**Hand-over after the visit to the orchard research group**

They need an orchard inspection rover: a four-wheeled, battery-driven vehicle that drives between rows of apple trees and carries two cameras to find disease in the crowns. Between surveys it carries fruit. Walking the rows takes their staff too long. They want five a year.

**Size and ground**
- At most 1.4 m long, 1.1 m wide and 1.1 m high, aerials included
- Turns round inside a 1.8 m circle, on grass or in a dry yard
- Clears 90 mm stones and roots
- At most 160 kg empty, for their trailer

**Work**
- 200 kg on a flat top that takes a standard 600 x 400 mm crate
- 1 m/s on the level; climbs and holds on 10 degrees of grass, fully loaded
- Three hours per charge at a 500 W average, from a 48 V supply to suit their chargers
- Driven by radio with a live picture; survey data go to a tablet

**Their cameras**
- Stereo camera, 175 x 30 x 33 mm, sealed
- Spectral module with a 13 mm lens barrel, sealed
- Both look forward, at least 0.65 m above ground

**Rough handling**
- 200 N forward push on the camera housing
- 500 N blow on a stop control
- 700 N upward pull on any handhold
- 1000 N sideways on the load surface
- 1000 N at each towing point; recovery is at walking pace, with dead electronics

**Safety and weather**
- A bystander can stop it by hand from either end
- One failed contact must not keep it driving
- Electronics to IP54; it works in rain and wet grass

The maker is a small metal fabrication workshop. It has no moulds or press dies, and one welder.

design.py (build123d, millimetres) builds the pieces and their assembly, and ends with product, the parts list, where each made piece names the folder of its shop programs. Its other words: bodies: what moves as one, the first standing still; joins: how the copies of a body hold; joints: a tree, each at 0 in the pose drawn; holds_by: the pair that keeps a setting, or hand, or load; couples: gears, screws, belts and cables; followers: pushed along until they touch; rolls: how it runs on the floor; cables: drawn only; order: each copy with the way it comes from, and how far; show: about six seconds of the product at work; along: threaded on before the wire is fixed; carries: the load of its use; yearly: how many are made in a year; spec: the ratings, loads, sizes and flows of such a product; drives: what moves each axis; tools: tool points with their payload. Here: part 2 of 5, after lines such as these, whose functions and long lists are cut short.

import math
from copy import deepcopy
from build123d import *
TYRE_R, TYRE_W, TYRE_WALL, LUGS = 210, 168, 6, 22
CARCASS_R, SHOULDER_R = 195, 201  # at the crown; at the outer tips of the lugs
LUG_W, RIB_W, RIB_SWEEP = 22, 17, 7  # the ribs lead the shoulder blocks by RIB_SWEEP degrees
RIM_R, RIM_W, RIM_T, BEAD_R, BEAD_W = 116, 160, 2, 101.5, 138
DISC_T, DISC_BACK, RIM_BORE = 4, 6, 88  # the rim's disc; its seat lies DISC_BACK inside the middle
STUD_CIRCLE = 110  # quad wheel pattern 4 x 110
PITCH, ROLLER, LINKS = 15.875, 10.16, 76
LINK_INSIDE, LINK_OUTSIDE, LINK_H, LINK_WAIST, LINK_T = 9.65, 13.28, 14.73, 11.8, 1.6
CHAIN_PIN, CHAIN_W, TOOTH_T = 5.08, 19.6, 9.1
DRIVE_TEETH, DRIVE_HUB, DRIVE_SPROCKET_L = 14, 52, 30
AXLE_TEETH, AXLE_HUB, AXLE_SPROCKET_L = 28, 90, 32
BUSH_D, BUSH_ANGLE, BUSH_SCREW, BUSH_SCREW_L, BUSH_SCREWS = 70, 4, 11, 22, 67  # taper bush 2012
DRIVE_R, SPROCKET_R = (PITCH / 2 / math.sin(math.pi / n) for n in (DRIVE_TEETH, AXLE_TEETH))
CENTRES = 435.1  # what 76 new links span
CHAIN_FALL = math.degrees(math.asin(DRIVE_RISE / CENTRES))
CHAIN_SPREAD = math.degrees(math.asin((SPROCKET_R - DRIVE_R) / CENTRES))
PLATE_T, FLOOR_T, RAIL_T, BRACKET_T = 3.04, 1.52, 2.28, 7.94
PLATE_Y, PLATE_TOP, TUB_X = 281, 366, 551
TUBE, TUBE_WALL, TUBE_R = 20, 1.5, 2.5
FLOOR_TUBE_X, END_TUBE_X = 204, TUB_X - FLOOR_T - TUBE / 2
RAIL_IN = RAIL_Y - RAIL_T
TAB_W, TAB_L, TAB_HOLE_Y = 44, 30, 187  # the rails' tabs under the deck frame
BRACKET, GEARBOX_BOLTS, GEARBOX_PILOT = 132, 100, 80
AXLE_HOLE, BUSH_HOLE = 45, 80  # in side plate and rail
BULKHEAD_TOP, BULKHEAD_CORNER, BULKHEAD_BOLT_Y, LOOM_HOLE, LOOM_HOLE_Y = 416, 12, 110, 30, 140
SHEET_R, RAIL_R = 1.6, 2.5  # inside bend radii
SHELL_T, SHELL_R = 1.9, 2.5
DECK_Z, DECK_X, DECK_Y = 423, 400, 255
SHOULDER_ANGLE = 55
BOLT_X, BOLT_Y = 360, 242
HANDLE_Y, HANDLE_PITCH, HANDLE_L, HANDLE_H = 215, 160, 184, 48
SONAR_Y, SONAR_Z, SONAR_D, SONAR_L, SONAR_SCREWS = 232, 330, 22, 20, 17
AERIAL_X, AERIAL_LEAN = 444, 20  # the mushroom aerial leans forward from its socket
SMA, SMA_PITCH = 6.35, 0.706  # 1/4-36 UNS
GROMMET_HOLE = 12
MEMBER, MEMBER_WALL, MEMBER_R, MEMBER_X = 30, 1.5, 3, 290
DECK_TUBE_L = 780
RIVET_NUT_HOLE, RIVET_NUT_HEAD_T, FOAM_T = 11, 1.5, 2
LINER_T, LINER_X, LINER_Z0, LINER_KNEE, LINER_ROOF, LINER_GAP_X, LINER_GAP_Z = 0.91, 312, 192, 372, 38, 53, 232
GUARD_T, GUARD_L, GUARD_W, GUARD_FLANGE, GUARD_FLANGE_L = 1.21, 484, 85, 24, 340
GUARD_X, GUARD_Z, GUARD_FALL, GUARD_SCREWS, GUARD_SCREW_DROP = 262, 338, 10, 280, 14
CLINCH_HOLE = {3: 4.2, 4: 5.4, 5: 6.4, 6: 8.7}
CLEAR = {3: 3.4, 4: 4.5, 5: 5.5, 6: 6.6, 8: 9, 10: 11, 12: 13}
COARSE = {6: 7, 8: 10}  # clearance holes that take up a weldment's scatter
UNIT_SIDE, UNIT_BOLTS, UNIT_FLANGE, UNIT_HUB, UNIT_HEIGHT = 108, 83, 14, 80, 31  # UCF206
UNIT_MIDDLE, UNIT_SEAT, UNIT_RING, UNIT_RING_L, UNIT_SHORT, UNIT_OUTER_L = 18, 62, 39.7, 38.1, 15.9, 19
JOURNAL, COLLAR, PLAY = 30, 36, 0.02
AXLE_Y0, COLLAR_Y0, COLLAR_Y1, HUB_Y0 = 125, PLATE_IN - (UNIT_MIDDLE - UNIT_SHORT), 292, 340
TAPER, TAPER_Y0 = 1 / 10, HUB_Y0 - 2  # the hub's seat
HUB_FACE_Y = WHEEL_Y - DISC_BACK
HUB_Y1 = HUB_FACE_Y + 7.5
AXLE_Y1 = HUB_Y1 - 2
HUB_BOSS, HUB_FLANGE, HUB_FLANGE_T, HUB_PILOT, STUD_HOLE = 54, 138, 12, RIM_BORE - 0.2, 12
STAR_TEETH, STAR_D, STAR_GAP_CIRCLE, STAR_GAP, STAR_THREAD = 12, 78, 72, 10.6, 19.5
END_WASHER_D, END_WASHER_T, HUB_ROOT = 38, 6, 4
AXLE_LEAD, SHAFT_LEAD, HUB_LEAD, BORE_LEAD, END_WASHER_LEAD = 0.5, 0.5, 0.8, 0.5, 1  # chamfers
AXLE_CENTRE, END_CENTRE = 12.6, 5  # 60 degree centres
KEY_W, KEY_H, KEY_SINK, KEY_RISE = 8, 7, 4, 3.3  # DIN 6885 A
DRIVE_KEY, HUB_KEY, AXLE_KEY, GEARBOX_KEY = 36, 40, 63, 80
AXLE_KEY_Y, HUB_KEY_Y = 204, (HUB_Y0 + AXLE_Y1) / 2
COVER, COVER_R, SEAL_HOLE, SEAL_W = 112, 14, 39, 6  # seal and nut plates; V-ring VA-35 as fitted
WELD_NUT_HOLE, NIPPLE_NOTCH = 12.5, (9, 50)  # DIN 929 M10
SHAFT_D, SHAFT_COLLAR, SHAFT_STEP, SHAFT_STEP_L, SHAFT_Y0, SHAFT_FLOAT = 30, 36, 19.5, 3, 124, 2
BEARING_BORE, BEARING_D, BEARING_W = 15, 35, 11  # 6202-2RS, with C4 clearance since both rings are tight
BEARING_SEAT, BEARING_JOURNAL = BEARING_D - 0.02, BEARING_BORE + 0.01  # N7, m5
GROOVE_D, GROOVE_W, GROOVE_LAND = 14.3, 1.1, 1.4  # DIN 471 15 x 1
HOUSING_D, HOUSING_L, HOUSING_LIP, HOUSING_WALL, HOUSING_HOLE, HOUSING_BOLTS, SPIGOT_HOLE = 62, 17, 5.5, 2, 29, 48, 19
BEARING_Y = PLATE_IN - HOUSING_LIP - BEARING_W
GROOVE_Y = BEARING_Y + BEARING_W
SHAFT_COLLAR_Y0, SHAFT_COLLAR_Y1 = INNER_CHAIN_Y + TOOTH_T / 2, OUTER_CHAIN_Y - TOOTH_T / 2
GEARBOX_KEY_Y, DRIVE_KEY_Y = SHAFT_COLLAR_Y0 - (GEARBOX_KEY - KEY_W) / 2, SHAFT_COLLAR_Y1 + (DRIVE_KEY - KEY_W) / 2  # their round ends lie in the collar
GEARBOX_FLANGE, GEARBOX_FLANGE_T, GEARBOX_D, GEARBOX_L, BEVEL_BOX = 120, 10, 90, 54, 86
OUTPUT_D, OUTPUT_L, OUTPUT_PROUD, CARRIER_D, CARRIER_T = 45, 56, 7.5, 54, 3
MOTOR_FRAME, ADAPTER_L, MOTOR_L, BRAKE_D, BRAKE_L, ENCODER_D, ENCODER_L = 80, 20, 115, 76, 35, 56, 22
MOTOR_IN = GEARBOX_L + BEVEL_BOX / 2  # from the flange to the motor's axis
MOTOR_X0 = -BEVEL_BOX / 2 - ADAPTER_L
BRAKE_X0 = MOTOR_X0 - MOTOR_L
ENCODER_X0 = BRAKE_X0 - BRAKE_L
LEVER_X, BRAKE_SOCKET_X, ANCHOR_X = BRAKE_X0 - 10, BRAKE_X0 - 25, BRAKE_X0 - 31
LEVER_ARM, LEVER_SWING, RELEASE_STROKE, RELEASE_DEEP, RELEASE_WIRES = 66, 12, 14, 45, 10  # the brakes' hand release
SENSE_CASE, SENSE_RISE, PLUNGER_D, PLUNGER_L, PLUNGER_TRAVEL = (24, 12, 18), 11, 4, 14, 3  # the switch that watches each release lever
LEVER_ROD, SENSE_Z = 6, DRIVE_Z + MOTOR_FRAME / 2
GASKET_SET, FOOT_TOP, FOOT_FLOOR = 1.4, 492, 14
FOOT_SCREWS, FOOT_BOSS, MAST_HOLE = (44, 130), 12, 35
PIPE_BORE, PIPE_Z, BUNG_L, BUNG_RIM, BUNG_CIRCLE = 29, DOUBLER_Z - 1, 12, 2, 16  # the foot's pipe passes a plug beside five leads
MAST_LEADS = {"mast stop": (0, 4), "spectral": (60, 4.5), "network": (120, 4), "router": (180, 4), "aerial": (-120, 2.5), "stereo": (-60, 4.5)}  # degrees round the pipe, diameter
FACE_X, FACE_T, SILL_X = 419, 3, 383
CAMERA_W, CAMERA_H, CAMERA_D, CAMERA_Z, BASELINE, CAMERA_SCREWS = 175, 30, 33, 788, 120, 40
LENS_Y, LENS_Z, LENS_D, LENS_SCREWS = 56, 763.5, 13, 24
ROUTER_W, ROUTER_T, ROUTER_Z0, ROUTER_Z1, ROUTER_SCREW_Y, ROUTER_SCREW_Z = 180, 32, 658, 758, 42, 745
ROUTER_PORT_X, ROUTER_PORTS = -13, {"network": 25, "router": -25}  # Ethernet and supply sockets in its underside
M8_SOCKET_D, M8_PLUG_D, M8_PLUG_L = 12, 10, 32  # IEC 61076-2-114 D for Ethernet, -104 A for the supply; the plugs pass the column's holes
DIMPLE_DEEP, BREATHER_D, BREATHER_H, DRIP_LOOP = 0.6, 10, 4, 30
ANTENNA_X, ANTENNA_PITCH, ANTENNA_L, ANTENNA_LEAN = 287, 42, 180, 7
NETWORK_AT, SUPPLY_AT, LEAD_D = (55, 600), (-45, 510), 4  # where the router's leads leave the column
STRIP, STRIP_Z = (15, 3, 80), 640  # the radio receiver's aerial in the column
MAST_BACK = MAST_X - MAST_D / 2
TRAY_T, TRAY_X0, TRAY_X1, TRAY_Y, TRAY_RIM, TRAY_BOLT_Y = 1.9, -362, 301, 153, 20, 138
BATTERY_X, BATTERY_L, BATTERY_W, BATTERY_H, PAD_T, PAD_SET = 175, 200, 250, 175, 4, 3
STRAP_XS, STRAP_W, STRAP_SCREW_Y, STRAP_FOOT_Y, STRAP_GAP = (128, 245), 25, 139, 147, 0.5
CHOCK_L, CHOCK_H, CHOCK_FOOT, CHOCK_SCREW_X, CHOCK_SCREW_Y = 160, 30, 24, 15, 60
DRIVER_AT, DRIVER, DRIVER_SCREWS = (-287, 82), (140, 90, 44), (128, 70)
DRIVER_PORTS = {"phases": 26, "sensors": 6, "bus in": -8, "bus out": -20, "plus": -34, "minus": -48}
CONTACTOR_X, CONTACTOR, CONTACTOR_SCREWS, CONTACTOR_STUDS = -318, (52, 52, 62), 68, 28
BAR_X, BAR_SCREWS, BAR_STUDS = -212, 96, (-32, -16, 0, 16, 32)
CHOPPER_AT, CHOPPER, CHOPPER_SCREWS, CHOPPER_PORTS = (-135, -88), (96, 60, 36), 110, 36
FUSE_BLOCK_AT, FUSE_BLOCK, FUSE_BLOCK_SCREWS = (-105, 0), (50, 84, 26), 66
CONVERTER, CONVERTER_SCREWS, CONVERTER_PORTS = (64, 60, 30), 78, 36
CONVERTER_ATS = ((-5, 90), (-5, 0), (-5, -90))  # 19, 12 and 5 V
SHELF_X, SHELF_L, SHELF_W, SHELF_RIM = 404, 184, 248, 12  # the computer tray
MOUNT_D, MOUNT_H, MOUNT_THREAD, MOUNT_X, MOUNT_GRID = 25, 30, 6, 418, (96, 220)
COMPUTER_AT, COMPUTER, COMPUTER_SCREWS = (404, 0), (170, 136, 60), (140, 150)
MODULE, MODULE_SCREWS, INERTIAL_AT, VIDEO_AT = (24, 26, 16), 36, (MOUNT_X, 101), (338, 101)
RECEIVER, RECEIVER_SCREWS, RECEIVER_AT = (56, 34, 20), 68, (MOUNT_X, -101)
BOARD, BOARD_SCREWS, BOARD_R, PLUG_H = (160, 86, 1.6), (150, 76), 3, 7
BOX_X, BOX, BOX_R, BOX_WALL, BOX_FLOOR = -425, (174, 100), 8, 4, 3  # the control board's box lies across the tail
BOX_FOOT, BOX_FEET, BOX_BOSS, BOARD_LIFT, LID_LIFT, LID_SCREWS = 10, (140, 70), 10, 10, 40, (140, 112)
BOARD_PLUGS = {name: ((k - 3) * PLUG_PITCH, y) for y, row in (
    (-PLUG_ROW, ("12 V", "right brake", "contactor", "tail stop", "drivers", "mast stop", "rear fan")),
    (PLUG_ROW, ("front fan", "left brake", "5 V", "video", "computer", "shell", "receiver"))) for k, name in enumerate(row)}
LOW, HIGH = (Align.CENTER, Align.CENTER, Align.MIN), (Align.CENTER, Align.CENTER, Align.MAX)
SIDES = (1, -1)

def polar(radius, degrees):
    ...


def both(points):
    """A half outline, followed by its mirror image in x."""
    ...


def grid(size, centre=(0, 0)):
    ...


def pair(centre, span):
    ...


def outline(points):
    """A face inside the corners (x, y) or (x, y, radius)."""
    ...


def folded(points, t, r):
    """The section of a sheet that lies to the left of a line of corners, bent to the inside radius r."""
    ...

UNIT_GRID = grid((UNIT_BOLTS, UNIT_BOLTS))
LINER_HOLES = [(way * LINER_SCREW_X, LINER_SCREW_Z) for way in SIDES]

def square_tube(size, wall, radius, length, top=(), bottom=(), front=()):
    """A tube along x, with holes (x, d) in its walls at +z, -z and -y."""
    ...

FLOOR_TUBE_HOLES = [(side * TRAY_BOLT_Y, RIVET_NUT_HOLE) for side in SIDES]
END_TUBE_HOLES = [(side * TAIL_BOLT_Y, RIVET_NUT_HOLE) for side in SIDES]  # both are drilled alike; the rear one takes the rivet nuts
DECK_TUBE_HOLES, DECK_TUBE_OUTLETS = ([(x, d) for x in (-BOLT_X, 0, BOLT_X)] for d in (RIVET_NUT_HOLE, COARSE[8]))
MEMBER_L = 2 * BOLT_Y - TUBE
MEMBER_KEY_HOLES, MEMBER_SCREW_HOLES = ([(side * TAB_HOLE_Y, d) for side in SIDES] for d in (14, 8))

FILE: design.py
MEMBER_BRACE_HOLES = [(side * BULKHEAD_BOLT_Y, RIVET_NUT_HOLE) for side in SIDES]


def make_floor_tube():
    return square_tube(TUBE, TUBE_WALL, TUBE_R, 2 * PLATE_Y, FLOOR_TUBE_HOLES)


def make_end_tube():
    return square_tube(TUBE, TUBE_WALL, TUBE_R, 2 * PLATE_Y, front=END_TUBE_HOLES)


def make_deck_tube():
    return square_tube(TUBE, TUBE_WALL, TUBE_R, DECK_TUBE_L, DECK_TUBE_HOLES, DECK_TUBE_OUTLETS)


def make_cross_member():
    return square_tube(MEMBER, MEMBER_WALL, MEMBER_R, MEMBER_L, MEMBER_KEY_HOLES, MEMBER_SCREW_HOLES)


def make_front_member():
    return square_tube(MEMBER, MEMBER_WALL, MEMBER_R, MEMBER_L, MEMBER_KEY_HOLES, MEMBER_SCREW_HOLES, MEMBER_BRACE_HOLES)


def make_deck_strip():
    """Like the side gaskets, it is drawn free; the rivet nuts' heads stop its squeeze at a quarter."""
    with BuildPart() as strip:
        Box(2 * TAB_HOLE_Y - 20, MEMBER - 2 * MEMBER_R, FOAM_T, align=LOW)
    return strip.part


def make_side_gasket():
    with BuildPart() as strip:
        Box(BOLT_X - 20, TUBE - 2 * TUBE_R, FOAM_T, align=LOW)
    return strip.part


def make_liner():
    """The blue sheet behind hexagons and vents. Its roofs catch the rain from the vents and shed it outside the side plate."""
    roof = polar(LINER_ROOF, 90 - SHOULDER_ANGLE)
    with BuildPart() as liner:
        with BuildSketch(Plane((0, 0, 0), (0, 1, 0), (1, 0, 0))):
            add(folded([(LINER_Z0, 0), (LINER_KNEE, 0), (LINER_KNEE + roof.X, roof.Y)], LINER_T, SHEET_R))
        extrude(amount=LINER_X, both=True)
        with BuildSketch():
            add(outline(both([(LINER_GAP_X, LINER_GAP_Z, 5), (LINER_GAP_X, DECK_Z)])))
            with Locations(LINER_HOLES):
                Circle(CLEAR[4] / 2)
        extrude(amount=LINER_ROOF, both=True, mode=Mode.SUBTRACT)
    return liner.part


def make_chain_guard():
    """A roof over one chain. Its flange lies on z = 0 against the rail, and its top is at y = 0."""
    with BuildPart() as guard:
        with BuildSketch(Plane((0, 0, 0), (0, 1, 0), (1, 0, 0))):
            add(folded([(-GUARD_FLANGE, 0), (0, 0), (0, GUARD_W)], GUARD_T, SHEET_R))
        extrude(amount=GUARD_FLANGE_L / 2, both=True)
        with BuildSketch(Plane.XZ):
            add(outline(both([(GUARD_L / 2, BRACKET_T + 2, 3), (GUARD_L / 2, GUARD_W, 8)])))
        extrude(amount=GUARD_T)
        with Locations([(way * GUARD_SCREWS / 2, -GUARD_SCREW_DROP) for way in SIDES]):
            Cylinder(CLINCH_HOLE[5] / 2, GUARD_T, align=LOW, mode=Mode.SUBTRACT)
    return guard.part


# ================================================================ Axles and drive. Turned pieces lie along z, which counts from the robot's middle plane
def stepped(steps, lead):
    """Half the section of a shaft from (diameter, from, to), with a lead-in on each end and each rise."""
    points = [(0, steps[0][1])]
    for before, (d, a, b), after in zip([(0,), *steps], steps, [*steps[1:], (0,)]):
        for z, way, other in ((a, 1, before[0]), (b, -1, after[0])):
            points += [(d / 2 - lead, z), (d / 2, z + way * lead)][::way] if other < d else [(d / 2, z)]
    return points + [(0, steps[-1][2])]


def keyway(d, z, length):
    """A round-ended keyway in the +x side of a shaft of diameter d."""
    with BuildPart() as way:
        with BuildSketch(Plane((d / 2 - KEY_SINK, 0, z), (0, 0, 1), (1, 0, 0))):
            SlotOverall(length, KEY_W)
        extrude(amount=2 * KEY_H)
    return way.part


def taper_d(y):
    return JOURNAL - TAPER * (y - TAPER_Y0)


AXLE_STEPS = [(JOURNAL - PLAY, AXLE_Y0, COLLAR_Y0), (COLLAR, COLLAR_Y0, COLLAR_Y1), (JOURNAL, COLLAR_Y1, AXLE_Y1)]
HUB_KEY_D = round(taper_d(HUB_KEY_Y), 1)
AXLE_KEYWAYS = [(JOURNAL, AXLE_KEY_Y, AXLE_KEY), (HUB_KEY_D, HUB_KEY_Y, HUB_KEY)]
AXLE_THREAD, AXLE_DRILL = 26, 33  # depths of the M12 hole
SHAFT_STEPS = [(SHAFT_D - PLAY, SHAFT_Y0, SHAFT_COLLAR_Y0), (SHAFT_COLLAR, SHAFT_COLLAR_Y0, SHAFT_COLLAR_Y1), (SHAFT_D - PLAY, SHAFT_COLLAR_Y1, BEARING_Y - SHAFT_STEP_L),
               (SHAFT_STEP, BEARING_Y - SHAFT_STEP_L, BEARING_Y), (BEARING_JOURNAL, BEARING_Y, GROOVE_Y + GROOVE_W + GROOVE_LAND)]
SHAFT_KEYWAYS = [(SHAFT_D, GEARBOX_KEY_Y, GEARBOX_KEY), (SHAFT_D, DRIVE_KEY_Y, DRIVE_KEY)]
HUB_STEPS = [(HUB_BOSS, HUB_Y0, HUB_FACE_Y - HUB_FLANGE_T), (HUB_FLANGE, HUB_FACE_Y - HUB_FLANGE_T, HUB_FACE_Y), (HUB_PILOT, HUB_FACE_Y, HUB_Y1)]


def make_axle():
    """It goes in from outside, until its collar meets the outer bearing; its key follows through the sprocket's wide bore.
    The inner bearing and the sprocket's bush sit anywhere on the plain journal."""
    with BuildPart() as axle:
        with BuildSketch(Plane.XZ):
            add(outline(stepped(AXLE_STEPS, AXLE_LEAD)))
            add(outline([(JOURNAL / 2, TAPER_Y0), (JOURNAL / 2, AXLE_Y1), (taper_d(AXLE_Y1) / 2, AXLE_Y1)]), mode=Mode.SUBTRACT)
        revolve(axis=Axis.Z)
        chamfer(axle.edges().group_by(Axis.Z)[-1], AXLE_LEAD)
        add([keyway(*way) for way in AXLE_KEYWAYS], mode=Mode.SUBTRACT)
        with Locations((0, 0, AXLE_Y1)):
            Cylinder(6, AXLE_THREAD, align=HIGH, mode=Mode.SUBTRACT)
            Cylinder(5.1, AXLE_DRILL, align=HIGH, mode=Mode.SUBTRACT)
            Cone(2, AXLE_CENTRE / 2, (AXLE_CENTRE / 2 - 2) * math.sqrt(3), align=HIGH, mode=Mode.SUBTRACT)
        with Locations((0, 0, AXLE_Y0)):
            Cone(END_CENTRE / 2, 0, END_CENTRE / 2 * math.sqrt(3), align=LOW, mode=Mode.SUBTRACT)
    return axle.part


def make_drive_shaft():
    """Shoulder and circlip fix it in its bearing; its other end is free to slide in the gearbox."""
    with BuildPart() as shaft:
        with BuildSketch(Plane.XZ):
            add(outline(stepped(SHAFT_STEPS, SHAFT_LEAD)))
            with Locations((GROOVE_D / 2, GROOVE_Y)):
                Rectangle(BEARING_BORE, GROOVE_W, align=(Align.MIN, Align.MIN), mode=Mode.SUBTRACT)
        revolve(axis=Axis.Z)
        add([keyway(*way) for way in SHAFT_KEYWAYS], mode=Mode.SUBTRACT)
    return shaft.part


def make_hub():
    """The axle screw draws it onto its taper with 30 kN, where friction alone holds 310 N m; the key backs that up."""
    with BuildPart() as hub:
        with BuildSketch(Plane.XZ):
            add(outline(stepped(HUB_STEPS, HUB_LEAD)))
        revolve(axis=Axis.Z)
        fillet(hub.edges().filter_by_position(Axis.Z, HUB_STEPS[0][2], HUB_STEPS[0][2]).sort_by(SortBy.RADIUS)[0], HUB_ROOT)
        with Locations((0, 0, HUB_Y0)):
            Cone(taper_d(HUB_Y0) / 2, taper_d(HUB_Y1) / 2, HUB_Y1 - HUB_Y0, align=LOW, mode=Mode.SUBTRACT)
        chamfer(hub.edges().filter_by(GeomType.CIRCLE).filter_by(lambda e: e.radius < JOURNAL / 2).sort_by(Axis.Z)[0], BORE_LEAD)
        Box(HUB_KEY_D / 2 + KEY_RISE, KEY_W, HUB_Y1, align=(Align.MIN, Align.CENTER, Align.MIN), mode=Mode.SUBTRACT)
        with PolarLocations(STUD_CIRCLE / 2, 4):
            Cylinder(STUD_HOLE / 2, HUB_Y1, align=LOW, mode=Mode.SUBTRACT)
        with PolarLocations(STAR_GAP_CIRCLE / 2, 4):
            Cylinder(3, HUB_Y1, align=LOW, mode=Mode.SUBTRACT)  # M6
    return hub.part


def make_star_plate():
    """Closes the hub's bore and spreads the axle screw's pull. Four screw heads in its gaps keep it from turning."""
    with BuildPart() as star:
        with BuildSketch():
            Circle(STAR_D / 2)
            Circle(CLEAR[12] / 2, mode=Mode.SUBTRACT)
            with PolarLocations(STAR_GAP_CIRCLE / 2, STAR_TEETH):
                Circle(STAR_GAP / 2, mode=Mode.SUBTRACT)
                flank = polar(STAR_GAP / 2, 125)
                tip = flank + polar(STAR_GAP, 35)
                add(outline([(flank.X, -flank.Y), (tip.X, -tip.Y), (tip.X, tip.Y), (flank.X, flank.Y)]), mode=Mode.SUBTRACT)
        extrude(amount=PLATE_T)
    return star.part


def make_end_washer():
    with BuildPart() as washer:
        Cylinder(END_WASHER_D / 2, END_WASHER_T, align=LOW)
        chamfer(washer.edges().group_by(Axis.Z)[-1], END_WASHER_LEAD)
        Cylinder(CLEAR[12] / 2, END_WASHER_T, align=LOW, mode=Mode.SUBTRACT)
    return washer.part


def bearing_plate(hole, bolt_hole, notch=None):
    with BuildPart() as plate:
        with BuildSketch():
            RectangleRounded(COVER, COVER, COVER_R)
            Circle(hole / 2, mode=Mode.SUBTRACT)
            with Locations(UNIT_GRID):
                Circle(bolt_hole / 2, mode=Mode.SUBTRACT)
            if notch:
                RectangleRounded(*notch, 3, align=(Align.CENTER, Align.MAX), mode=Mode.SUBTRACT)
        extrude(amount=FLOOR_T)
    return plate.part


def make_seal_plate():
    """It slides with the outer bearing and covers the slots. The V-ring runs on its face, and needs no centring."""
    return bearing_plate(SEAL_HOLE, 10.5)


def make_nut_plate():
    """Holds the four nuts of a bearing, and slides with it. The notch passes the grease nipple."""
    return bearing_plate(BUSH_HOLE, WELD_NUT_HOLE, NIPPLE_NOTCH)


def make_bearing_housing():
    """A closed cup, with its mouth at z = 0. Its spigot centres it in the side plate and ends flush with it."""
    with BuildPart() as housing:
        Cylinder(HOUSING_D / 2, HOUSING_L, align=LOW)
        Cylinder((SPIGOT_HOLE - PLAY) / 2, HOUSING_L + PLATE_T, align=LOW)
        Cylinder(BEARING_SEAT / 2, HOUSING_L - HOUSING_LIP, align=LOW, mode=Mode.SUBTRACT)
        chamfer(housing.edges().group_by(Axis.Z)[0] + housing.edges().group_by(Axis.Z)[-1], BORE_LEAD)
        Cylinder(HOUSING_HOLE / 2, HOUSING_L - HOUSING_WALL, align=LOW, mode=Mode.SUBTRACT)
        with PolarLocations(HOUSING_BOLTS / 2, 4):
            Cylinder(3, HOUSING_L, align=LOW, mode=Mode.SUBTRACT)  # M6
    return housing.part


# ================================================================ Trays
DRIVER_ATS = [(DRIVER_AT[0], side * DRIVER_AT[1]) for side in SIDES]
TRAY_BOLTS = grid((2 * FLOOR_TUBE_X, 2 * TRAY_BOLT_Y))
STRAP_SCREWS = [(x, side * STRAP_SCREW_Y) for x in STRAP_XS for side in SIDES]
CHOCK_SCREWS = grid((BATTERY_L + 2 * (STRAP_GAP + CHOCK_SCREW_X), 2 * CHOCK_SCREW_Y), (BATTERY_X, 0))
TRAY_SCREWS = [*[p for at in DRIVER_ATS for p in grid(DRIVER_SCREWS, at)], *pair((CONTACTOR_X, 0), CONTACTOR_SCREWS), *pair((BAR_X, 0), BAR_SCREWS),
               *pair(FUSE_BLOCK_AT, FUSE_BLOCK_SCREWS), *pair(CHOPPER_AT, CHOPPER_SCREWS), *[p for at in CONVERTER_ATS for p in pair(at, CONVERTER_SCREWS)]]
MOUNTS = grid(MOUNT_GRID, (MOUNT_X, 0))
SHELF_SCREWS = [*grid(COMPUTER_SCREWS, COMPUTER_AT), *pair(RECEIVER_AT, RECEIVER_SCREWS), *pair(INERTIAL_AT, MODULE_SCREWS), *pair(VIDEO_AT, MODULE_SCREWS)]
BOARD_HOLES = [(k * BOARD_SCREWS[0] / 2, side * BOARD_SCREWS[1] / 2) for k in (-1, 0, 1) for side in SIDES]
LID_HOLES = [(k * LID_SCREWS[0] / 2, side * LID_SCREWS[1] / 2) for k in (-1, 0, 1) for side in SIDES]


def channel(x0, x1, half, rim, holes):
    """A tray from x0 to x1 with a rim turned up on each side; its top face is at z = 0."""
    with BuildPart() as tray:
        with BuildSketch(Plane.YZ.offset(x0)):
            add(folded([(-half, rim - TRAY_T), (-half, -TRAY_T), (half, -TRAY_T), (half, rim - TRAY_T)], TRAY_T, SHELL_R))
        extrude(amount=x1 - x0)
        with BuildSketch():
            for places, d in holes:
                with Locations(places):
                    Circle(d / 2)
        extrude(amount=-TRAY_T, mode=Mode.SUBTRACT)
    return tray.part


def make_equipment_tray():
    """Carries battery and power parts, and spreads the heat of drivers and chopper."""
    return channel(TRAY_X0, TRAY_X1, TRAY_Y, TRAY_RIM, ((TRAY_BOLTS, COARSE[8]), (STRAP_SCREWS + CHOCK_SCREWS, CLINCH_HOLE[5]), (TRAY_SCREWS, CLINCH_HOLE[4])))


def make_computer_tray():
    return channel(SHELF_X - SHELF_L / 2, SHELF_X + SHELF_L / 2, SHELF_W / 2, SHELF_RIM, ((MOUNTS, CLEAR[6]), (SHELF_SCREWS, CLINCH_HOLE[4])))


def make_battery_strap():
    half, high = BATTERY_W / 2 + STRAP_GAP + SHEET_R, PAD_SET + BATTERY_H
    with BuildPart() as strap:
        with BuildSketch(Plane.YZ):
            add(folded([(-STRAP_FOOT_Y, 0), (-half, 0), (-half, high), (half, high), (half, 0), (STRAP_FOOT_Y, 0)], FLOOR_T, SHEET_R))
        extrude(amount=STRAP_W / 2, both=True)
        with GridLocations(0, 2 * STRAP_SCREW_Y, 1, 2):
            Cylinder(CLEAR[5] / 2, FLOOR_T, align=LOW, mode=Mode.SUBTRACT)
    return strap.part


def make_battery_chock():
    """Stops the battery fore and aft. Its upright's face is x = 0."""
    with BuildPart() as chock:
        with BuildSketch(Plane.XZ):
            add(folded([(0, CHOCK_H), (0, 0), (CHOCK_FOOT, 0)], FLOOR_T, SHEET_R))
        extrude(amount=CHOCK_L / 2, both=True)
        with Locations([(CHOCK_SCREW_X, side * CHOCK_SCREW_Y) for side in SIDES]):
            Cylinder(CLEAR[5] / 2, FLOOR_T, align=LOW, mode=Mode.SUBTRACT)
    return chock.part


def make_battery_pad():
    with BuildPart() as pad:
        Box(BATTERY_L - 10, BATTERY_W - 10, PAD_T, align=LOW)
    return pad.part

def make_control_board():
    with BuildPart() as board:
        with BuildSketch():
            RectangleRounded(*BOARD[:2], BOARD_R)
            with Locations(BOARD_HOLES):
                Circle(1.6, mode=Mode.SUBTRACT)
        extrude(amount=BOARD[2])
    return board.part


def make_board_box():
    """Its underside is z = 0. All its insert holes are blind, and the lid's bosses stop the gasket's squeeze."""
    with BuildPart() as box:
        with BuildSketch():
            RectangleRounded(*BOX, BOX_R)
        extrude(amount=LID_LIFT - GASKET_SET)
        with Locations([(x, y, LID_LIFT) for x, y in LID_HOLES]):
            Cylinder(BOX_BOSS / 2, 14, align=HIGH)
        with Locations([(x, math.copysign(BOX[1] / 2, y), LID_LIFT - GASKET_SET) for x, y in LID_HOLES]):
            Box(BOX_BOSS - 2, 2 * BOX_WALL - 1, 14 - GASKET_SET, align=HIGH)
        with BuildSketch(Plane.XY.offset(BOX_FLOOR)):
            RectangleRounded(BOX[0] - 2 * BOX_WALL, BOX[1] - 2 * BOX_WALL, BOX_R - BOX_WALL)
        extrude(amount=LID_LIFT, mode=Mode.SUBTRACT)
        with Locations(BOARD_HOLES):
            Cylinder(4, BOARD_LIFT, align=LOW)
        with Locations(grid(BOX_FEET)):
            Cylinder(BOX_BOSS / 2 + 1, BOX_FOOT, align=HIGH)
        for places, d, deep in (([Pos(x, y, BOARD_LIFT) for x, y in BOARD_HOLES], 4, 7), ([Pos(x, y, LID_LIFT) for x, y in LID_HOLES], 5, 11),
                                ([Pos(x, y, -BOX_FOOT) * Rot(180, 0, 0) for x, y in grid(BOX_FEET)], 5, 10)):
            with Locations(places):
                Cylinder(d / 2, deep, align=HIGH, mode=Mode.SUBTRACT)
    return box.part


def make_box_gasket():
    with BuildPart() as gasket:
        with BuildSketch():
            RectangleRounded(BOX[0] - 0.5, BOX[1] - 0.5, BOX_R)
            RectangleRounded(BOX[0] - 2 * BOX_WALL, BOX[1] - 2 * BOX_WALL, BOX_R - BOX_WALL, mode=Mode.SUBTRACT)
        extrude(amount=FOAM_T)
    return gasket.part


def make_box_lid():
    """A sealing grommet stands over each plug. The lid slides up along the leads."""
    with BuildPart() as lid:
        with BuildSketch():
            RectangleRounded(BOX[0], LID_SCREWS[1] + BOX_BOSS + 2, BOX_R)
            for places, d in ((list(BOARD_PLUGS.values()), GROMMET_HOLE), (LID_HOLES, CLEAR[4])):
                with Locations(places):
                    Circle(d / 2, mode=Mode.SUBTRACT)
        extrude(amount=TRAY_T)
    return lid.part


# ================================================================ Bought: wheels and drive parts
def make_tyre():
    """A directional tread: two staggered rows of pocketed shoulder blocks, each with a grooved rib that runs to the crown."""
    bead, side = BEAD_W / 2, TYRE_W / 2
    with BuildPart() as envelope:
        with BuildSketch(Plane.XZ):
            with BuildLine():
                Polyline((SHOULDER_R, side - 6), (SHOULDER_R - 27, side - 4), (SHOULDER_R - 27, 4 - side), (SHOULDER_R, 6 - side))
                ThreePointArc((SHOULDER_R, 6 - side), (TYRE_R, 0), (SHOULDER_R, side - 6))
            make_face()
        revolve(axis=Axis.Z, revolution_arc=90)
    with BuildPart() as lug:
        sweep_ = TYRE_R * math.radians(RIB_SWEEP)
        with BuildSketch(Plane.YZ.offset(SHOULDER_R - 30)):
            add(outline([(-LUG_W / 2, side), (-LUG_W / 2, 44), (-RIB_W / 2, 40), (-RIB_W / 2, 30), (sweep_ - RIB_W / 2 - 4, 1), (sweep_ + RIB_W / 2, 1), (RIB_W / 2 + 1, 36), (RIB_W / 2 + 1, 41), (LUG_W / 2, 44), (LUG_W / 2, side)]))
        extrude(amount=TYRE_R)
        add(envelope.part.rotate(Axis.Z, -45), mode=Mode.INTERSECT)
        with Locations((SHOULDER_R - 2, 0, 60)):
            Box(20, LUG_W - 10, 16, align=(Align.MIN, Align.CENTER, Align.CENTER), mode=Mode.SUBTRACT)
        with Locations((SHOULDER_R - 13, 0, side - 7.5)):
            Box(17, LUG_W - 10, 10, align=LOW, mode=Mode.SUBTRACT)
        with BuildSketch(Plane.YZ.offset(TYRE_R - 8)):
            add(outline([(-2, 32), (sweep_ - 8, 6), (sweep_ - 1, 6), (4, 32)]))
        extrude(amount=10, mode=Mode.SUBTRACT)
    with BuildPart() as tyre:
        with BuildSketch(Plane.XZ):
            with BuildLine():
                for way in SIDES:
                    seat, flange, shoulder, tread = ((r, way * z) for r, z in ((BEAD_R, bead), (RIM_R - 5, bead), (CARCASS_R - 19, side - 8), (CARCASS_R - 6, side - 30)))
                    Polyline((BEAD_R, 0), seat, flange)
                    ThreePointArc(flange, (150, way * side), shoulder)
                    RadiusArc(shoulder, tread, way * 32)
                ThreePointArc(tread, (CARCASS_R, 0), (tread[0], -tread[1]))
            make_face()
            air = [(BEAD_R, bead - 2 * TYRE_WALL), (RIM_R - 5, bead - 2 * TYRE_WALL), (128, side - 4 - TYRE_WALL), (152, side - TYRE_WALL), (CARCASS_R - 23, side - 7 - TYRE_WALL), (CARCASS_R - 6 - TYRE_WALL, side - 30), (CARCASS_R - TYRE_WALL, 16)]
            add(outline(air + [(r, -z) for r, z in air[::-1]]), mode=Mode.SUBTRACT)
        revolve(axis=Axis.Z)
        add([deepcopy(row).rotate(Axis.Z, (k + stagger) * 360 / LUGS) for k in range(LUGS) for row, stagger in ((lug.part, 0), (lug.part.mirror(Plane.XY), 0.35))])
    return tyre.part


WELL_R, VALVE_TURN = 86, 135


def make_rim():
    """The outside of the wheel is +z."""
    half = [(RIM_R, RIM_W / 2), (RIM_R - 4, BEAD_W / 2), (BEAD_R, BEAD_W / 2), (BEAD_R, BEAD_W / 2 - 20), (WELL_R + 4, BEAD_W / 2 - 34), (WELL_R, 14), (WELL_R - 8, 4)]
    with BuildPart() as rim:
        with BuildSketch(Plane.XZ):
            add(folded([(r, -z) for r, z in half[:-1]] + [(WELL_R - 8, -DISC_BACK - 2)] + half[::-1], RIM_T, 2.5))
            with Locations((RIM_BORE / 2, -DISC_BACK)):
                Rectangle(WELL_R - 9 - RIM_BORE / 2, DISC_T, align=(Align.MIN, Align.MIN))
        revolve(axis=Axis.Z)
        with PolarLocations(STUD_CIRCLE / 2, 4):
            Cylinder(CLEAR[10] / 2, 4 * DISC_BACK, mode=Mode.SUBTRACT)
        with Locations(Rot(0, 0, VALVE_TURN) * Pos(WELL_R + 2, 0, 16) * Rot(0, -55, 0) * Pos(0, 0, 2)):  # the valve and its cap
            Cylinder(5.5, 14, align=LOW)
            Cylinder(4, 34, align=LOW)
    return rim.part


def make_wheel_stud():
    """Knurled into the hub's flange from behind; the head bears on z = 0."""
    with BuildPart() as stud:
        Cylinder(9, 4, align=HIGH)
        Cylinder(STUD_HOLE / 2, HUB_FLANGE_T - 2, align=LOW)  # the knurl is 12.3 over its crests, and drawn as it has bitten in
        Cylinder(5, 38, align=LOW)
        chamfer(stud.edges().group_by(Axis.Z)[-1], 0.8)
    return stud.part


def make_unit_housing():
    with BuildPart() as housing:
        with BuildSketch():
            RectangleRounded(UNIT_SIDE, UNIT_SIDE, (UNIT_SIDE - UNIT_BOLTS) / 2)
        extrude(amount=UNIT_FLANGE)
        fillet(housing.edges().group_by(Axis.Z)[-1], 1.5)
        with Locations((0, 0, UNIT_FLANGE)):
            Cone(UNIT_HUB / 2 - 0.5, 0.46 * UNIT_HUB, UNIT_HEIGHT - UNIT_FLANGE, align=LOW)
        with Locations(Location((0, 0, (UNIT_FLANGE + UNIT_HEIGHT) / 2 + 1), (90, 0, 0))):  # the grease nipple
            Cylinder(3.5, UNIT_HUB / 2 + 4, align=LOW)
            Cylinder(2.2, UNIT_HUB / 2 + 8, align=LOW)
        with Locations((0, 0, UNIT_MIDDLE)):
            Sphere(UNIT_SEAT / 2 + 0.05, mode=Mode.SUBTRACT)
        Box(UNIT_SEAT + 0.1, UNIT_OUTER_L + 0.6, UNIT_MIDDLE, align=LOW, mode=Mode.SUBTRACT)  # the insert goes in here, turned on edge
        Cylinder(0.42 * UNIT_SIDE, 0.7 * UNIT_FLANGE, mode=Mode.SUBTRACT)
        with GridLocations(UNIT_BOLTS, UNIT_BOLTS, 2, 2):
            Cylinder(6, 3 * UNIT_FLANGE, mode=Mode.SUBTRACT)
    return housing.part


def make_unit_outer_ring():
    with BuildPart() as ring:
        Sphere(UNIT_SEAT / 2)
        Cylinder(UNIT_SEAT, UNIT_OUTER_L, mode=Mode.INTERSECT)
        Cylinder(UNIT_RING / 2 + 0.05, UNIT_OUTER_L, mode=Mode.SUBTRACT)
        with Locations((0, 0, -UNIT_OUTER_L / 2), (0, 0, UNIT_OUTER_L / 2)):
            Cylinder(0.2 * UNIT_RING + 0.3 * UNIT_SEAT, 2.4, mode=Mode.SUBTRACT)  # the seals lie a little deep
    return Pos(0, 0, UNIT_MIDDLE) * ring.part


def make_unit_inner_ring():
    with BuildPart() as ring:
        Cylinder(UNIT_RING / 2, UNIT_RING_L, align=LOW)
        chamfer(ring.edges().filter_by(GeomType.CIRCLE), 0.6)
        Cylinder(JOURNAL / 2, UNIT_RING_L, align=LOW, mode=Mode.SUBTRACT)
        for turn in (-100, 20):
            side = Pos(0, 0, UNIT_RING_L - 5) * Rot(0, 0, turn) * Pos(UNIT_RING / 2, 0, 0) * Rot(0, 90, 0)
            with Locations(side):
                Cylinder(3, 1.6, mode=Mode.SUBTRACT)  # a grub screw, just under the surface
            with BuildSketch(Plane(side)):
                RegularPolygon(3 / math.sqrt(3), 6)
            extrude(amount=-3, mode=Mode.SUBTRACT)
    return Pos(0, 0, UNIT_MIDDLE - UNIT_SHORT) * ring.part


def ring(bore, outside, width):
    with BuildPart() as part:
        Cylinder(outside / 2, width, align=LOW)
        Cylinder(bore / 2, width, align=LOW, mode=Mode.SUBTRACT)
    return part.part


def make_bearing_inner_ring():
    return ring(BEARING_BORE, 21.4, BEARING_W)


def make_bearing_outer_ring():
    return ring(21.5, BEARING_D, BEARING_W)


def make_axle_seal():
    """A V-ring, drawn into the collar that it grips, and with its lip free: the seal plate, at z = 0, bends that back."""
    r = COLLAR / 2
    with BuildPart() as seal:
        with BuildSketch(Plane.XZ):
            add(outline([(r - 0.5, SEAL_W), (r - 0.5, 1.8), (r + 4.4, -0.7), (r + 5, 0), (r + 1.5, 2.4), (r + 4, 2.4), (r + 4, SEAL_W - 1), (r + 3, SEAL_W)]))
        revolve(axis=Axis.Z)
    return seal.part


def make_circlip():
    r, lug, gap = GROOVE_D / 2, 3.6, 3.3
    with BuildPart() as clip:
        with BuildSketch():
            with Locations((0, 0.5)):
                Circle(r + 1.7)
            with Locations((0, -r)):
                RectangleRounded(3 * gap, 2 * lug - 1, 1)
            Circle(r, mode=Mode.SUBTRACT)
            Rectangle(gap, 2 * r, align=(Align.CENTER, Align.MAX), mode=Mode.SUBTRACT)
            with Locations(pair((0, -r - 1.5), 2 * gap)):
                Circle(0.85, mode=Mode.SUBTRACT)
        extrude(amount=1)
    return clip.part


def sprocket(teeth, hub, length, bore):
    """The teeth are centred on z = 0 and the hub points along +z; a tooth gap and the keyway point along +x."""
    pitch_r = PITCH / 2 / math.sin(math.pi / teeth)
    tip_r, seat = pitch_r + 0.22 * PITCH, 0.51 * ROLLER
    flank = polar(seat, 110 + 45 / teeth)
    tip = flank + polar(PITCH, 20 + 45 / teeth)
    with BuildPart() as wheel:
        with BuildSketch(Plane.XZ):
            add(outline([(bore / 2, -TOOTH_T / 2), (tip_r - 8, -TOOTH_T / 2), (tip_r, 2 - TOOTH_T / 2), (tip_r, TOOTH_T / 2 - 2), (tip_r - 8, TOOTH_T / 2), (hub / 2, TOOTH_T / 2), (hub / 2, length - TOOTH_T / 2), (bore / 2, length - TOOTH_T / 2)]))
        revolve(axis=Axis.Z)
        with BuildSketch():
            with PolarLocations(pitch_r, teeth):
                Circle(seat)
                add(outline([(flank.X, -flank.Y), (tip.X, -tip.Y), (tip.X, tip.Y), (flank.X, flank.Y)]))
        extrude(amount=TOOTH_T / 2, both=True, mode=Mode.SUBTRACT)
        Box(bore / 2 + KEY_RISE, KEY_W, 3 * length, align=(Align.MIN, Align.CENTER, Align.CENTER), mode=Mode.SUBTRACT)
    return wheel.part


def bush_body():
    """The outside of a taper bush, with the two screws that draw it in. Its large end is flush with the sprocket's hub."""
    with BuildPart() as body:
        with Locations((0, 0, AXLE_SPROCKET_L - TOOTH_T / 2)):
            Cone(BUSH_D / 2 - AXLE_SPROCKET_L * math.tan(math.radians(BUSH_ANGLE)), BUSH_D / 2, AXLE_SPROCKET_L, align=HIGH)
            with GridLocations(0, BUSH_SCREWS, 1, 2):
                Cylinder(BUSH_SCREW / 2, BUSH_SCREW_L, align=HIGH)
    return body.part


def make_axle_sprocket():
    with BuildPart() as wheel:
        add(sprocket(AXLE_TEETH, AXLE_HUB, AXLE_SPROCKET_L, JOURNAL))
        add(bush_body(), mode=Mode.SUBTRACT)
    return wheel.part


def make_taper_bush():
    """Drawn shut on the axle."""
    with BuildPart() as bush:
        add(bush_body())
        Cylinder((JOURNAL - PLAY) / 2, 3 * AXLE_SPROCKET_L, mode=Mode.SUBTRACT)
        Box(JOURNAL / 2 + KEY_RISE, KEY_W, 3 * AXLE_SPROCKET_L, align=(Align.MIN, Align.CENTER, Align.CENTER), mode=Mode.SUBTRACT)
        Box(BUSH_D, 1.5, 3 * AXLE_SPROCKET_L, align=(Align.MAX, Align.CENTER, Align.CENTER), mode=Mode.SUBTRACT)
        with BuildSketch(Plane.XY.offset(AXLE_SPROCKET_L - TOOTH_T / 2)):
            with GridLocations(0, BUSH_SCREWS, 1, 2):
                RegularPolygon(BUSH_SCREW / 4, 6, major_radius=False)
        extrude(amount=-6, mode=Mode.SUBTRACT)
    return bush.part


def make_drive_sprocket():
    with BuildPart() as wheel:
        add(sprocket(DRIVE_TEETH, DRIVE_HUB, DRIVE_SPROCKET_L, SHAFT_D))
        with Locations(Location((0, 0, DRIVE_SPROCKET_L / 2), (0, -90, 0))):
            Cylinder(3, DRIVE_HUB, align=LOW, mode=Mode.SUBTRACT)  # M6, for the set screw
    return wheel.part


def chain_pins():
    """The pins of a chain round a drive sprocket at the origin and an axle sprocket at x = CENTRES, clockwise. One lies in the drive sprocket's gap."""
    run = CENTRES * math.cos(math.radians(CHAIN_SPREAD)) / PITCH
    wrap = AXLE_TEETH * (0.5 + CHAIN_SPREAD / 180)
    top, axle = 90 + CHAIN_SPREAD, Vector(CENTRES, 0)
    start = (top - CHAIN_FALL) * DRIVE_TEETH / 360 % 1
    pins = []
    for s in (k + start for k in range(LINKS)):
        if s < run:
            pins.append(polar(DRIVE_R, top) + polar(s * PITCH, CHAIN_SPREAD))
        elif s < run + wrap:
            pins.append(axle + polar(SPROCKET_R, top - (s - run) * 360 / AXLE_TEETH))
        elif s < 2 * run + wrap:
            pins.append(axle + polar(SPROCKET_R, -top) - polar((s - run - wrap) * PITCH, -CHAIN_SPREAD))
        else:
            pins.append(polar(DRIVE_R, -top - (s - 2 * run - wrap) * 360 / DRIVE_TEETH))
    return pins


def make_chain():
    pins = chain_pins()
    links = []
    for inner, z, t in ((True, (LINK_INSIDE + LINK_OUTSIDE) / 4, (LINK_OUTSIDE - LINK_INSIDE) / 2), (False, LINK_OUTSIDE / 2 + LINK_T / 2 + 0.05, LINK_T)):
        with BuildPart() as link:
            with BuildSketch(Plane.XY.offset(z - t / 2), Plane.XY.offset(-z - t / 2)):
                SlotCenterToCenter(PITCH, LINK_H)
                with GridLocations(0, LINK_WAIST + PITCH, 1, 2):
                    Circle(PITCH / 2, mode=Mode.SUBTRACT)
            extrude(amount=t)
            with GridLocations(PITCH, 0, 2, 1):
                if inner:
                    Cylinder(ROLLER / 2, LINK_INSIDE)
                    Cylinder(CHAIN_PIN / 2 + 0.05, CHAIN_W, mode=Mode.SUBTRACT)
                else:
                    Cylinder(CHAIN_PIN / 2, CHAIN_W)
        links.append(link.part.solid())
    places = [Location((p + q) / 2, (0, 0, math.degrees(math.atan2(q.Y - p.Y, q.X - p.X)))) for p, q in zip(pins, pins[1:] + pins[:1])]
    return Part(Compound([links[k % 2].moved(place) for k, place in enumerate(places)]).wrapped)


def key(length):
    with BuildPart() as part:
        with BuildSketch():
            SlotOverall(length, KEY_W)
        extrude(amount=KEY_H)
        chamfer(part.edges().group_by(Axis.Z)[0] + part.edges().group_by(Axis.Z)[-1], 0.3)
    return part.part


def make_drive_key():
    return key(DRIVE_KEY)


def make_gearbox_key():
    return key(GEARBOX_KEY)


def make_axle_key():
    return key(AXLE_KEY)


def make_hub_key():
    return key(HUB_KEY)


def along_motor(x):
    """A plane across the motor's axis, facing its tail. The gearmotor's flange seats on z = 0 and its output points along +z."""
    return Plane((x, 0, -MOTOR_IN), (0, 0, 1), (-1, 0, 0))


def make_gearbox():
    with BuildPart() as box:
        with BuildSketch():
            RectangleRounded(GEARBOX_FLANGE, GEARBOX_FLANGE, 10)
            with GridLocations(GEARBOX_BOLTS, GEARBOX_BOLTS, 2, 2):
                Circle(CLEAR[8] / 2, mode=Mode.SUBTRACT)
        extrude(amount=-GEARBOX_FLANGE_T)
        Cylinder(GEARBOX_PILOT / 2 - 0.03, 7, align=LOW)
        chamfer(box.edges().group_by(Axis.Z)[-1], 0.8)
        Cylinder(GEARBOX_D / 2, GEARBOX_L - 4, align=HIGH)
        Cylinder(GEARBOX_D / 2 - 5, GEARBOX_L, align=HIGH)
        with BuildSketch(Plane.XY.offset(-GEARBOX_L)):
            RectangleRounded(BEVEL_BOX, BEVEL_BOX, 8)
        extrude(amount=-BEVEL_BOX)
        with BuildSketch(along_motor(-BEVEL_BOX / 2)):
            Circle(MOTOR_FRAME / 2 - 6)
        extrude(amount=ADAPTER_L)
        with BuildSketch(along_motor(MOTOR_X0)):
            RectangleRounded(MOTOR_FRAME, MOTOR_FRAME, 6)
        extrude(amount=-10)
        with Locations((0, 0, OUTPUT_PROUD)):
            Cylinder(OUTPUT_D / 2 + 0.05, OUTPUT_L + 0.1, align=HIGH, mode=Mode.SUBTRACT)
        with Locations((0, 0, OUTPUT_PROUD - OUTPUT_L - 0.1)):
            Cylinder(CARRIER_D / 2 + 0.1, CARRIER_T + 0.2, align=LOW, mode=Mode.SUBTRACT)
    return box.part


def make_gearbox_output():
    floor = SHAFT_Y0 - SHAFT_FLOAT - RAIL_IN
    with BuildPart() as output:
        with Locations((0, 0, OUTPUT_PROUD)):
            Cylinder(OUTPUT_D / 2, OUTPUT_L, align=HIGH)
        with Locations((0, 0, OUTPUT_PROUD - OUTPUT_L)):  # the planet carrier
            Cylinder(CARRIER_D / 2, CARRIER_T, align=LOW)
        with Locations((0, 0, floor)):
            Cylinder(SHAFT_D / 2, GEARBOX_L, align=LOW, mode=Mode.SUBTRACT)
            Box(SHAFT_D / 2 + KEY_RISE, KEY_W, GEARBOX_L, align=(Align.MIN, Align.CENTER, Align.MIN), mode=Mode.SUBTRACT)
    return output.part


LEAD_OUT = MOTOR_FRAME / 2 + 11  # from the motor's axis to its power socket


def make_motor():
    with BuildPart() as motor:
        with BuildSketch(along_motor(MOTOR_X0)) as section:
            Rectangle(MOTOR_FRAME, MOTOR_FRAME)
            chamfer(section.vertices(), 12)
            with PolarLocations(MOTOR_FRAME / 2, 3, 90, 270):
                with GridLocations(0, 9, 1, 5):
                    Rectangle(5, 4, mode=Mode.SUBTRACT)  # cooling ribs
        extrude(amount=MOTOR_L)
        with BuildSketch(along_motor(MOTOR_X0), along_motor(BRAKE_X0 + 10)):
            RectangleRounded(MOTOR_FRAME, MOTOR_FRAME, 6)
        extrude(amount=10)
        with Locations(along_motor(BRAKE_X0 + 16)):
            with Locations((LEAD_OUT - 1, 0)):
                Box(22, 34, 40, align=HIGH)
            with Locations((LEAD_OUT, 0)):
                Cylinder(8, 14, align=LOW)
    return motor.part


def make_motor_brake():
    with BuildPart() as brake:
        with Locations(along_motor(BRAKE_X0)):
            Cylinder(BRAKE_D / 2, BRAKE_L, align=LOW)
            chamfer(brake.edges().group_by(Axis.X)[0], 2)
            with Locations(Location((0, 0, BRAKE_X0 - BRAKE_SOCKET_X), (0, -90, 0))):
                Cylinder(5, BRAKE_D / 2 + 3, align=LOW)  # its socket faces the robot's middle
    return brake.part


def make_brake_lever():
    """The hand release: a yoke that pivots about y on the brake's sides, and lifts the armature when its rod is pulled astern."""
    r = BRAKE_D / 2
    with BuildPart() as lever:
        with BuildSketch(Plane.YZ):
            Circle(r + 5)
            Circle(r + 2.5, mode=Mode.SUBTRACT)
            with Locations((0, -4)):
                Rectangle(2 * BRAKE_D, BRAKE_D, align=(Align.CENTER, Align.MIN), mode=Mode.INTERSECT)
        extrude(amount=4, both=True)
        with Locations([Location((0, side * (r + 0.05), 0), (-90 * side, 0, 0)) for side in SIDES]):
            Cylinder(3, 3, align=LOW)
        with Locations((0, 0, r + 3)):
            Cylinder(LEVER_ROD / 2, LEVER_ARM - r + 1, align=LOW)
    return lever.part


def make_brake_anchor():
    """The post on the brake that stops the release cable's sheath."""
    with BuildPart() as post:
        with BuildSketch(Plane.YZ):
            add(outline(both([(10, BRAKE_D / 4), (6, LEVER_ARM + 6, 4)])))
            Circle(BRAKE_D / 2, mode=Mode.SUBTRACT)
            with Locations((0, LEVER_ARM)):
                Circle(1, mode=Mode.SUBTRACT)
        extrude(amount=1.5, both=True)
    return post.part


PLUNGER_TIP = LEVER_X + LEVER_ROD / 2 - BRAKE_X0


def make_release_switch():
    """It stands on the motor's rear flange, whose edge is the origin. The lever at rest holds it closed; it opens in the first fifth of the lever's swing."""
    with BuildPart() as switch:
        Box(*SENSE_CASE, align=(Align.MIN, Align.CENTER, Align.MIN))
        chamfer(switch.edges().group_by(Axis.Z)[-1], 1)
        with Locations(Location((0, 0, SENSE_RISE), (0, 90, 0))):
            Cylinder(PLUNGER_D, 3, align=HIGH)
            Cylinder(PLUNGER_D / 2 + 0.05, 2 * (PLUNGER_TIP + PLUNGER_L + 1), mode=Mode.SUBTRACT)
    return switch.part


def make_release_plunger():
    """Drawn pressed in; its tip is the origin."""
    with BuildPart() as plunger:
        Cylinder(PLUNGER_D / 2, PLUNGER_L, align=LOW)
        fillet(plunger.edges().group_by(Axis.Z)[0], 1.5)
    return plunger.part


def make_motor_encoder():
    with BuildPart() as encoder:
        with Locations(along_motor(ENCODER_X0)):
            Cylinder(ENCODER_D / 2, ENCODER_L, align=LOW)
            chamfer(encoder.edges().group_by(Axis.X)[0], 2)
            Cylinder(6, ENCODER_L + 8, align=LOW)
    return encoder.part


# ================================================================ Bought: on the shell and the mast
def make_handle():
    """Its feet stand out toward +y."""
    post = HANDLE_L / 2 - HANDLE_PITCH / 2
    with BuildPart() as handle:
        with BuildSketch(Plane.XZ):
            add(outline(both([(HANDLE_PITCH / 2 - post, HANDLE_H - 15, 2), (HANDLE_PITCH / 2 - post, 0), (HANDLE_L / 2, 0), (HANDLE_L / 2, HANDLE_H, 2)])))
        extrude(amount=7, both=True)
        chamfer(handle.edges().filter_by(lambda e: abs(e.center().Y) > 6 and e.center().Z > 1), 1)
        with BuildSketch(Plane.YZ.offset(-HANDLE_PITCH / 2), Plane.YZ.offset(HANDLE_PITCH / 2)):
            add(outline([(0, 0), (18, 0), (18, 14), (7, 17), (0, 17)]))
        extrude(amount=post, both=True)
        with Locations([(x, 18, 7) for x, _ in pair((0, 0), HANDLE_PITCH)]):
            Box(2 * post - 4, 1.6, 10, mode=Mode.SUBTRACT)
        with GridLocations(HANDLE_PITCH, 0, 2, 1):
            Cylinder(3, 14, align=LOW, mode=Mode.SUBTRACT)  # M6
    return handle.part


def make_stereo_camera():
    """It looks along +z from its glass at z = 0; y is up."""
    with BuildPart() as camera:
        with BuildSketch():
            SlotOverall(CAMERA_W, CAMERA_H)
        extrude(amount=-CAMERA_D)
        chamfer(camera.edges().group_by(Axis.Z)[-1], 0.8)
        with GridLocations(BASELINE, 0, 2, 1):
            Cone(6, 10.5, 3, align=HIGH, mode=Mode.SUBTRACT)
        with Locations([Location((side * CAMERA_SCREWS / 2, -CAMERA_H / 2, -CAMERA_D / 2), (-90, 0, 0)) for side in SIDES]):
            Cylinder(1.5, 6, align=LOW, mode=Mode.SUBTRACT)  # M3
        with Locations((-30, 0, -CAMERA_D)):
            Box(14, 8, 6, align=HIGH)  # USB socket
    return camera.part


def make_spectral_camera():
    """Its flange seats on z = 0 and its lens looks along +z."""
    with BuildPart() as camera:
        Box(LENS_SCREWS + 8, 18, 3, align=HIGH)
        Box(17, 18, 22, align=HIGH)
        Cylinder(LENS_D / 2, FACE_X - SILL_X + 0.5, align=LOW)
        with Locations((0, 0, FACE_X - SILL_X + 0.5)):
            Cone(3, 5, 1.5, align=HIGH, mode=Mode.SUBTRACT)
        with GridLocations(LENS_SCREWS, 0, 2, 1):
            Cylinder(CLEAR[3] / 2, 6, mode=Mode.SUBTRACT)
    return camera.part


def make_router():
    """A sealed outdoor unit. The pattern on its ends is blind dimples, its screws pass through closed wells, and each aerial's pivot runs in an O-ring.
    Its flat side lies on x = 0, against the mast; z counts from the ground."""
    with BuildPart() as router:
        with BuildSketch(Plane.XZ):
            add(outline([(0, ROUTER_Z0, 2), (0, ROUTER_Z1, 2), (-ROUTER_T - 1, ROUTER_Z1, 14), (6 - ROUTER_T, ROUTER_Z0, 14)]))
        extrude(amount=ROUTER_W / 2, both=True)
        chamfer(router.edges().group_by(Axis.Y)[0] + router.edges().group_by(Axis.Y)[-1], 1.5)
        with BuildSketch([Plane.XZ.offset(side * ROUTER_W / 2) for side in SIDES]):
            with Locations([(-5 - 5 * k, ROUTER_Z0 + 14 + 9 * n + 4.5 * (k % 2)) for k in range(3) for n in range(9 - k % 2)]):
                SlotOverall(5, 2.4, rotation=90)
        extrude(amount=DIMPLE_DEEP, both=True, mode=Mode.SUBTRACT)
        with Locations([Location((0, side * ROUTER_SCREW_Y, ROUTER_SCREW_Z), (0, -90, 0)) for side in SIDES]):
            Cylinder(CLEAR[4] / 2, ROUTER_T, align=LOW, mode=Mode.SUBTRACT)
            with Locations((0, 0, 4)):
                Cylinder(4.5, ROUTER_T, align=LOW, mode=Mode.SUBTRACT)
        with Locations([Location((ANTENNA_X - MAST_BACK, (k - 1.5) * ANTENNA_PITCH, ROUTER_Z1), (0, -ANTENNA_LEAN, 0)) for k in range(4)]):
            Cylinder(5, 18)
        with Locations([(ROUTER_PORT_X, y, ROUTER_Z0) for y in ROUTER_PORTS.values()]):  # sealed sockets
            Cylinder(M8_SOCKET_D / 2, 2 * PORT_H)
            Cylinder(4, PORT_H, align=HIGH, mode=Mode.SUBTRACT)  # M8 x 1
        with Locations((ROUTER_PORT_X, 0, ROUTER_Z0)):  # the membrane breather passes air but no water
            Cylinder(BREATHER_D / 2, 2 * BREATHER_H)
    return router.part


def make_router_plug():
    return screw_plug(8, M8_PLUG_D, M8_PLUG_L)


def make_router_antenna():
    """It stands on its pivot, which ends at z = 9."""
    with BuildPart() as antenna:
        with Locations((0, 0, 9)):
            Cylinder(6, 22, align=LOW)
        with BuildSketch(Plane.XY.offset(31)):
            RectangleRounded(10, 13, 4)
        with BuildSketch(Plane.XY.offset(ANTENNA_L)):
            RectangleRounded(9, 12, 3.5)
        loft()
        chamfer(antenna.edges().group_by(Axis.Z)[-1], 1)
    return antenna.part


def make_aerial_socket():
    """SMA bulkhead socket; its collar seats on z = 0 from outside."""
    with BuildPart() as part:
        Cylinder(5.5, 1.5, align=LOW)
        Cylinder(SMA / 2, 10, align=HIGH)
    return part.part


def make_mushroom_aerial():
    stem = Location((0, 0, 3), (0, AERIAL_LEAN, 0))
    with BuildPart() as aerial:
        with BuildSketch(Plane(stem * Plane.XZ.location)):
            with BuildLine():
                Polyline((10, 45.5), (8.5, 45.5), (7, 48), (0, 48), (0, 0), (1.7, 0), (1.7, 28), (18, 30), (20, 33), (19, 37))
                ThreePointArc((19, 37), (15, 42), (10, 45.5))
            make_face()
        revolve(axis=Axis.Z.located(stem))
        with Locations((0, 0, 1.5)):
            Cylinder(2.5, 2.5, align=LOW)
    return aerial.part


def make_loom_bung():
    """Shuts the pipe of the mast's foot, whose end is z = 0, and grips the leads. It passes the deck's hole with the mast.
    It is drawn into the pipe that squeezes it."""
    # Each hole has a slit to the rim, through which its lead is laid in with the plug on; the slits are shut, and aren't drawn
    with BuildPart() as bung:
        Cylinder(PIPE_BORE / 2 + 0.5, BUNG_L, align=LOW)
        chamfer(bung.edges().group_by(Axis.Z)[-1], 1.5)
        Cylinder(MAST_HOLE / 2 - 1, BUNG_RIM, align=HIGH)
        for turn, d in MAST_LEADS.values():
            with Locations(polar(BUNG_CIRCLE / 2, turn)):
                Cylinder(d / 2, 2 * BUNG_L, mode=Mode.SUBTRACT)
    return bung.part


def make_receiver_aerial():
    with BuildPart() as strip:
        Box(*STRIP, align=(Align.CENTER, Align.MIN, Align.MIN))
    return strip.part


def make_range_sensor():
    with BuildPart() as sensor:
        Cylinder(SONAR_D / 2, SONAR_L, align=LOW)
        chamfer(sensor.edges().group_by(Axis.Z)[-1], 0.6)
        with BuildSketch(Plane.XY.offset(SONAR_L)):
            Circle(8.5)
            Circle(7.7, mode=Mode.SUBTRACT)
        extrude(amount=-0.6, mode=Mode.SUBTRACT)
    return sensor.part


def grommet(hole, bore, panel):
    """The panel's outer face lies on z = 0."""
    r = hole / 2
    with BuildPart() as part:
        with BuildSketch(Plane.XZ):
            add(outline([(bore / 2, 2, 0.5), (r + 2, 2, 1), (r + 2, 0), (r, 0), (r, -panel), (r + 0.7, -panel), (r - 0.7, -panel - 3), (r - 2, -panel - 3), (r - 2, -1), (bore / 2, 0)]))
        revolve(axis=Axis.Z)
    return part.part


def make_grommet():
    """A push-in grommet with a tapered lip, stretched round its lead."""
    return grommet(GROMMET_HOLE, LEAD_D, 2)


def make_loom_grommet():
    return grommet(LOOM_HOLE, LOOM_HOLE - 6, FLOOR_T)


def make_post_grommet():
    """Pushed into the switch panel from inside the tub, where the tail stop button's lead comes in."""
    return grommet(GROMMET_HOLE, LEAD_D, FLOOR_T)


def make_tube_plug():
    """The tube's end lies on z = 0."""
    with BuildPart() as plug_:
        with BuildSketch():
            RectangleRounded(TUBE, TUBE, TUBE_R)
        extrude(amount=2.5)
        chamfer(plug_.edges().group_by(Axis.Z)[-1], 0.8)
        with BuildSketch():
            RectangleRounded(TUBE - 2 * TUBE_WALL, TUBE - 2 * TUBE_WALL, TUBE_R - TUBE_WALL)
            Rectangle(TUBE - 7, TUBE - 7, mode=Mode.SUBTRACT)
        extrude(amount=-11)
    return plug_.part


# ================================================================ Bought: electrics, each standing on z = 0
EAR_T = 3


def cased(size, screws, posts=(), fins=0):
    """A case on a foot plate with M4 holes. posts: its terminals and sockets, as (x, y, diameter, height)."""
    reach = [max(size[k], 2 * max(abs(p[k]) for p in screws) + 12) for k in (0, 1)]
    with BuildPart() as unit:
        with BuildSketch():
            RectangleRounded(*reach, 3)
            with Locations(screws):
                Circle(CLEAR[4] / 2, mode=Mode.SUBTRACT)
        extrude(amount=EAR_T)
        with BuildSketch():
            RectangleRounded(*size[:2], 3)
        extrude(amount=size[2])
        if fins:
            with Locations([(0, side * (size[1] / 2 - 6 - 6 * k), size[2]) for side in SIDES for k in range(fins)]):
                Box(size[0], 3, size[2] / 2, mode=Mode.SUBTRACT)
        for x, y, d, high in posts:
            with Locations((x, y, size[2])):
                Cylinder(d / 2, high, align=LOW)
    return unit.part


PORT_H, STUD_H = 8, 14


def make_motor_driver():
    ports = [(x, 0, 16 if name == "phases" else 10, PORT_H) for name, x in DRIVER_PORTS.items()]
    return cased((DRIVER[0] - 24, *DRIVER[1:]), grid(DRIVER_SCREWS), ports, fins=5)


def make_contactor():
    return cased(CONTACTOR, pair((0, 0), CONTACTOR_SCREWS), [*[(x, 0, 8, STUD_H) for x, _ in pair((0, 0), CONTACTOR_STUDS)], (0, -18, 8, PORT_H)])

def make_minus_bar():
    return cased((BAR_SCREWS - 16, 22, 16), pair((0, 0), BAR_SCREWS), [(x, 0, 6, STUD_H) for x in BAR_STUDS])


def make_chopper():
    return cased(CHOPPER, pair((0, 0), CHOPPER_SCREWS), [(x, 0, 10, PORT_H) for x, _ in pair((0, 0), CHOPPER_PORTS)], fins=3)


FUSE_BLOCK_OUTS = (28, 0, -28)


def make_fuse_block():
    return cased(FUSE_BLOCK, pair((0, 0), FUSE_BLOCK_SCREWS), [*[(-17, y, 6, STUD_H) for y in (20, -20)], *[(17, y, 8, PORT_H) for y in FUSE_BLOCK_OUTS], *[(2, y, 14, 10) for y in FUSE_BLOCK_OUTS]])


def make_converter():
    return cased(CONVERTER, pair((0, 0), CONVERTER_SCREWS), [(x, 0, 9, PORT_H) for x, _ in pair((0, 0), CONVERTER_PORTS)], fins=3)


COMPUTER_PORTS = {name: (22 * (k - 3), 0) for k, name in enumerate(("power", "bus", "spectral", "network", "stereo", "video", "inertial"))}


def make_computer():
    """Case and fins have 0.16 m2, which its 25 W warm by 16 degrees in still air."""
    return cased(COMPUTER, grid(COMPUTER_SCREWS), [(x, y, 14, 4) for x, y in COMPUTER_PORTS.values()], fins=8)


MODULE_PORTS, RECEIVER_PORTS = 12, 30
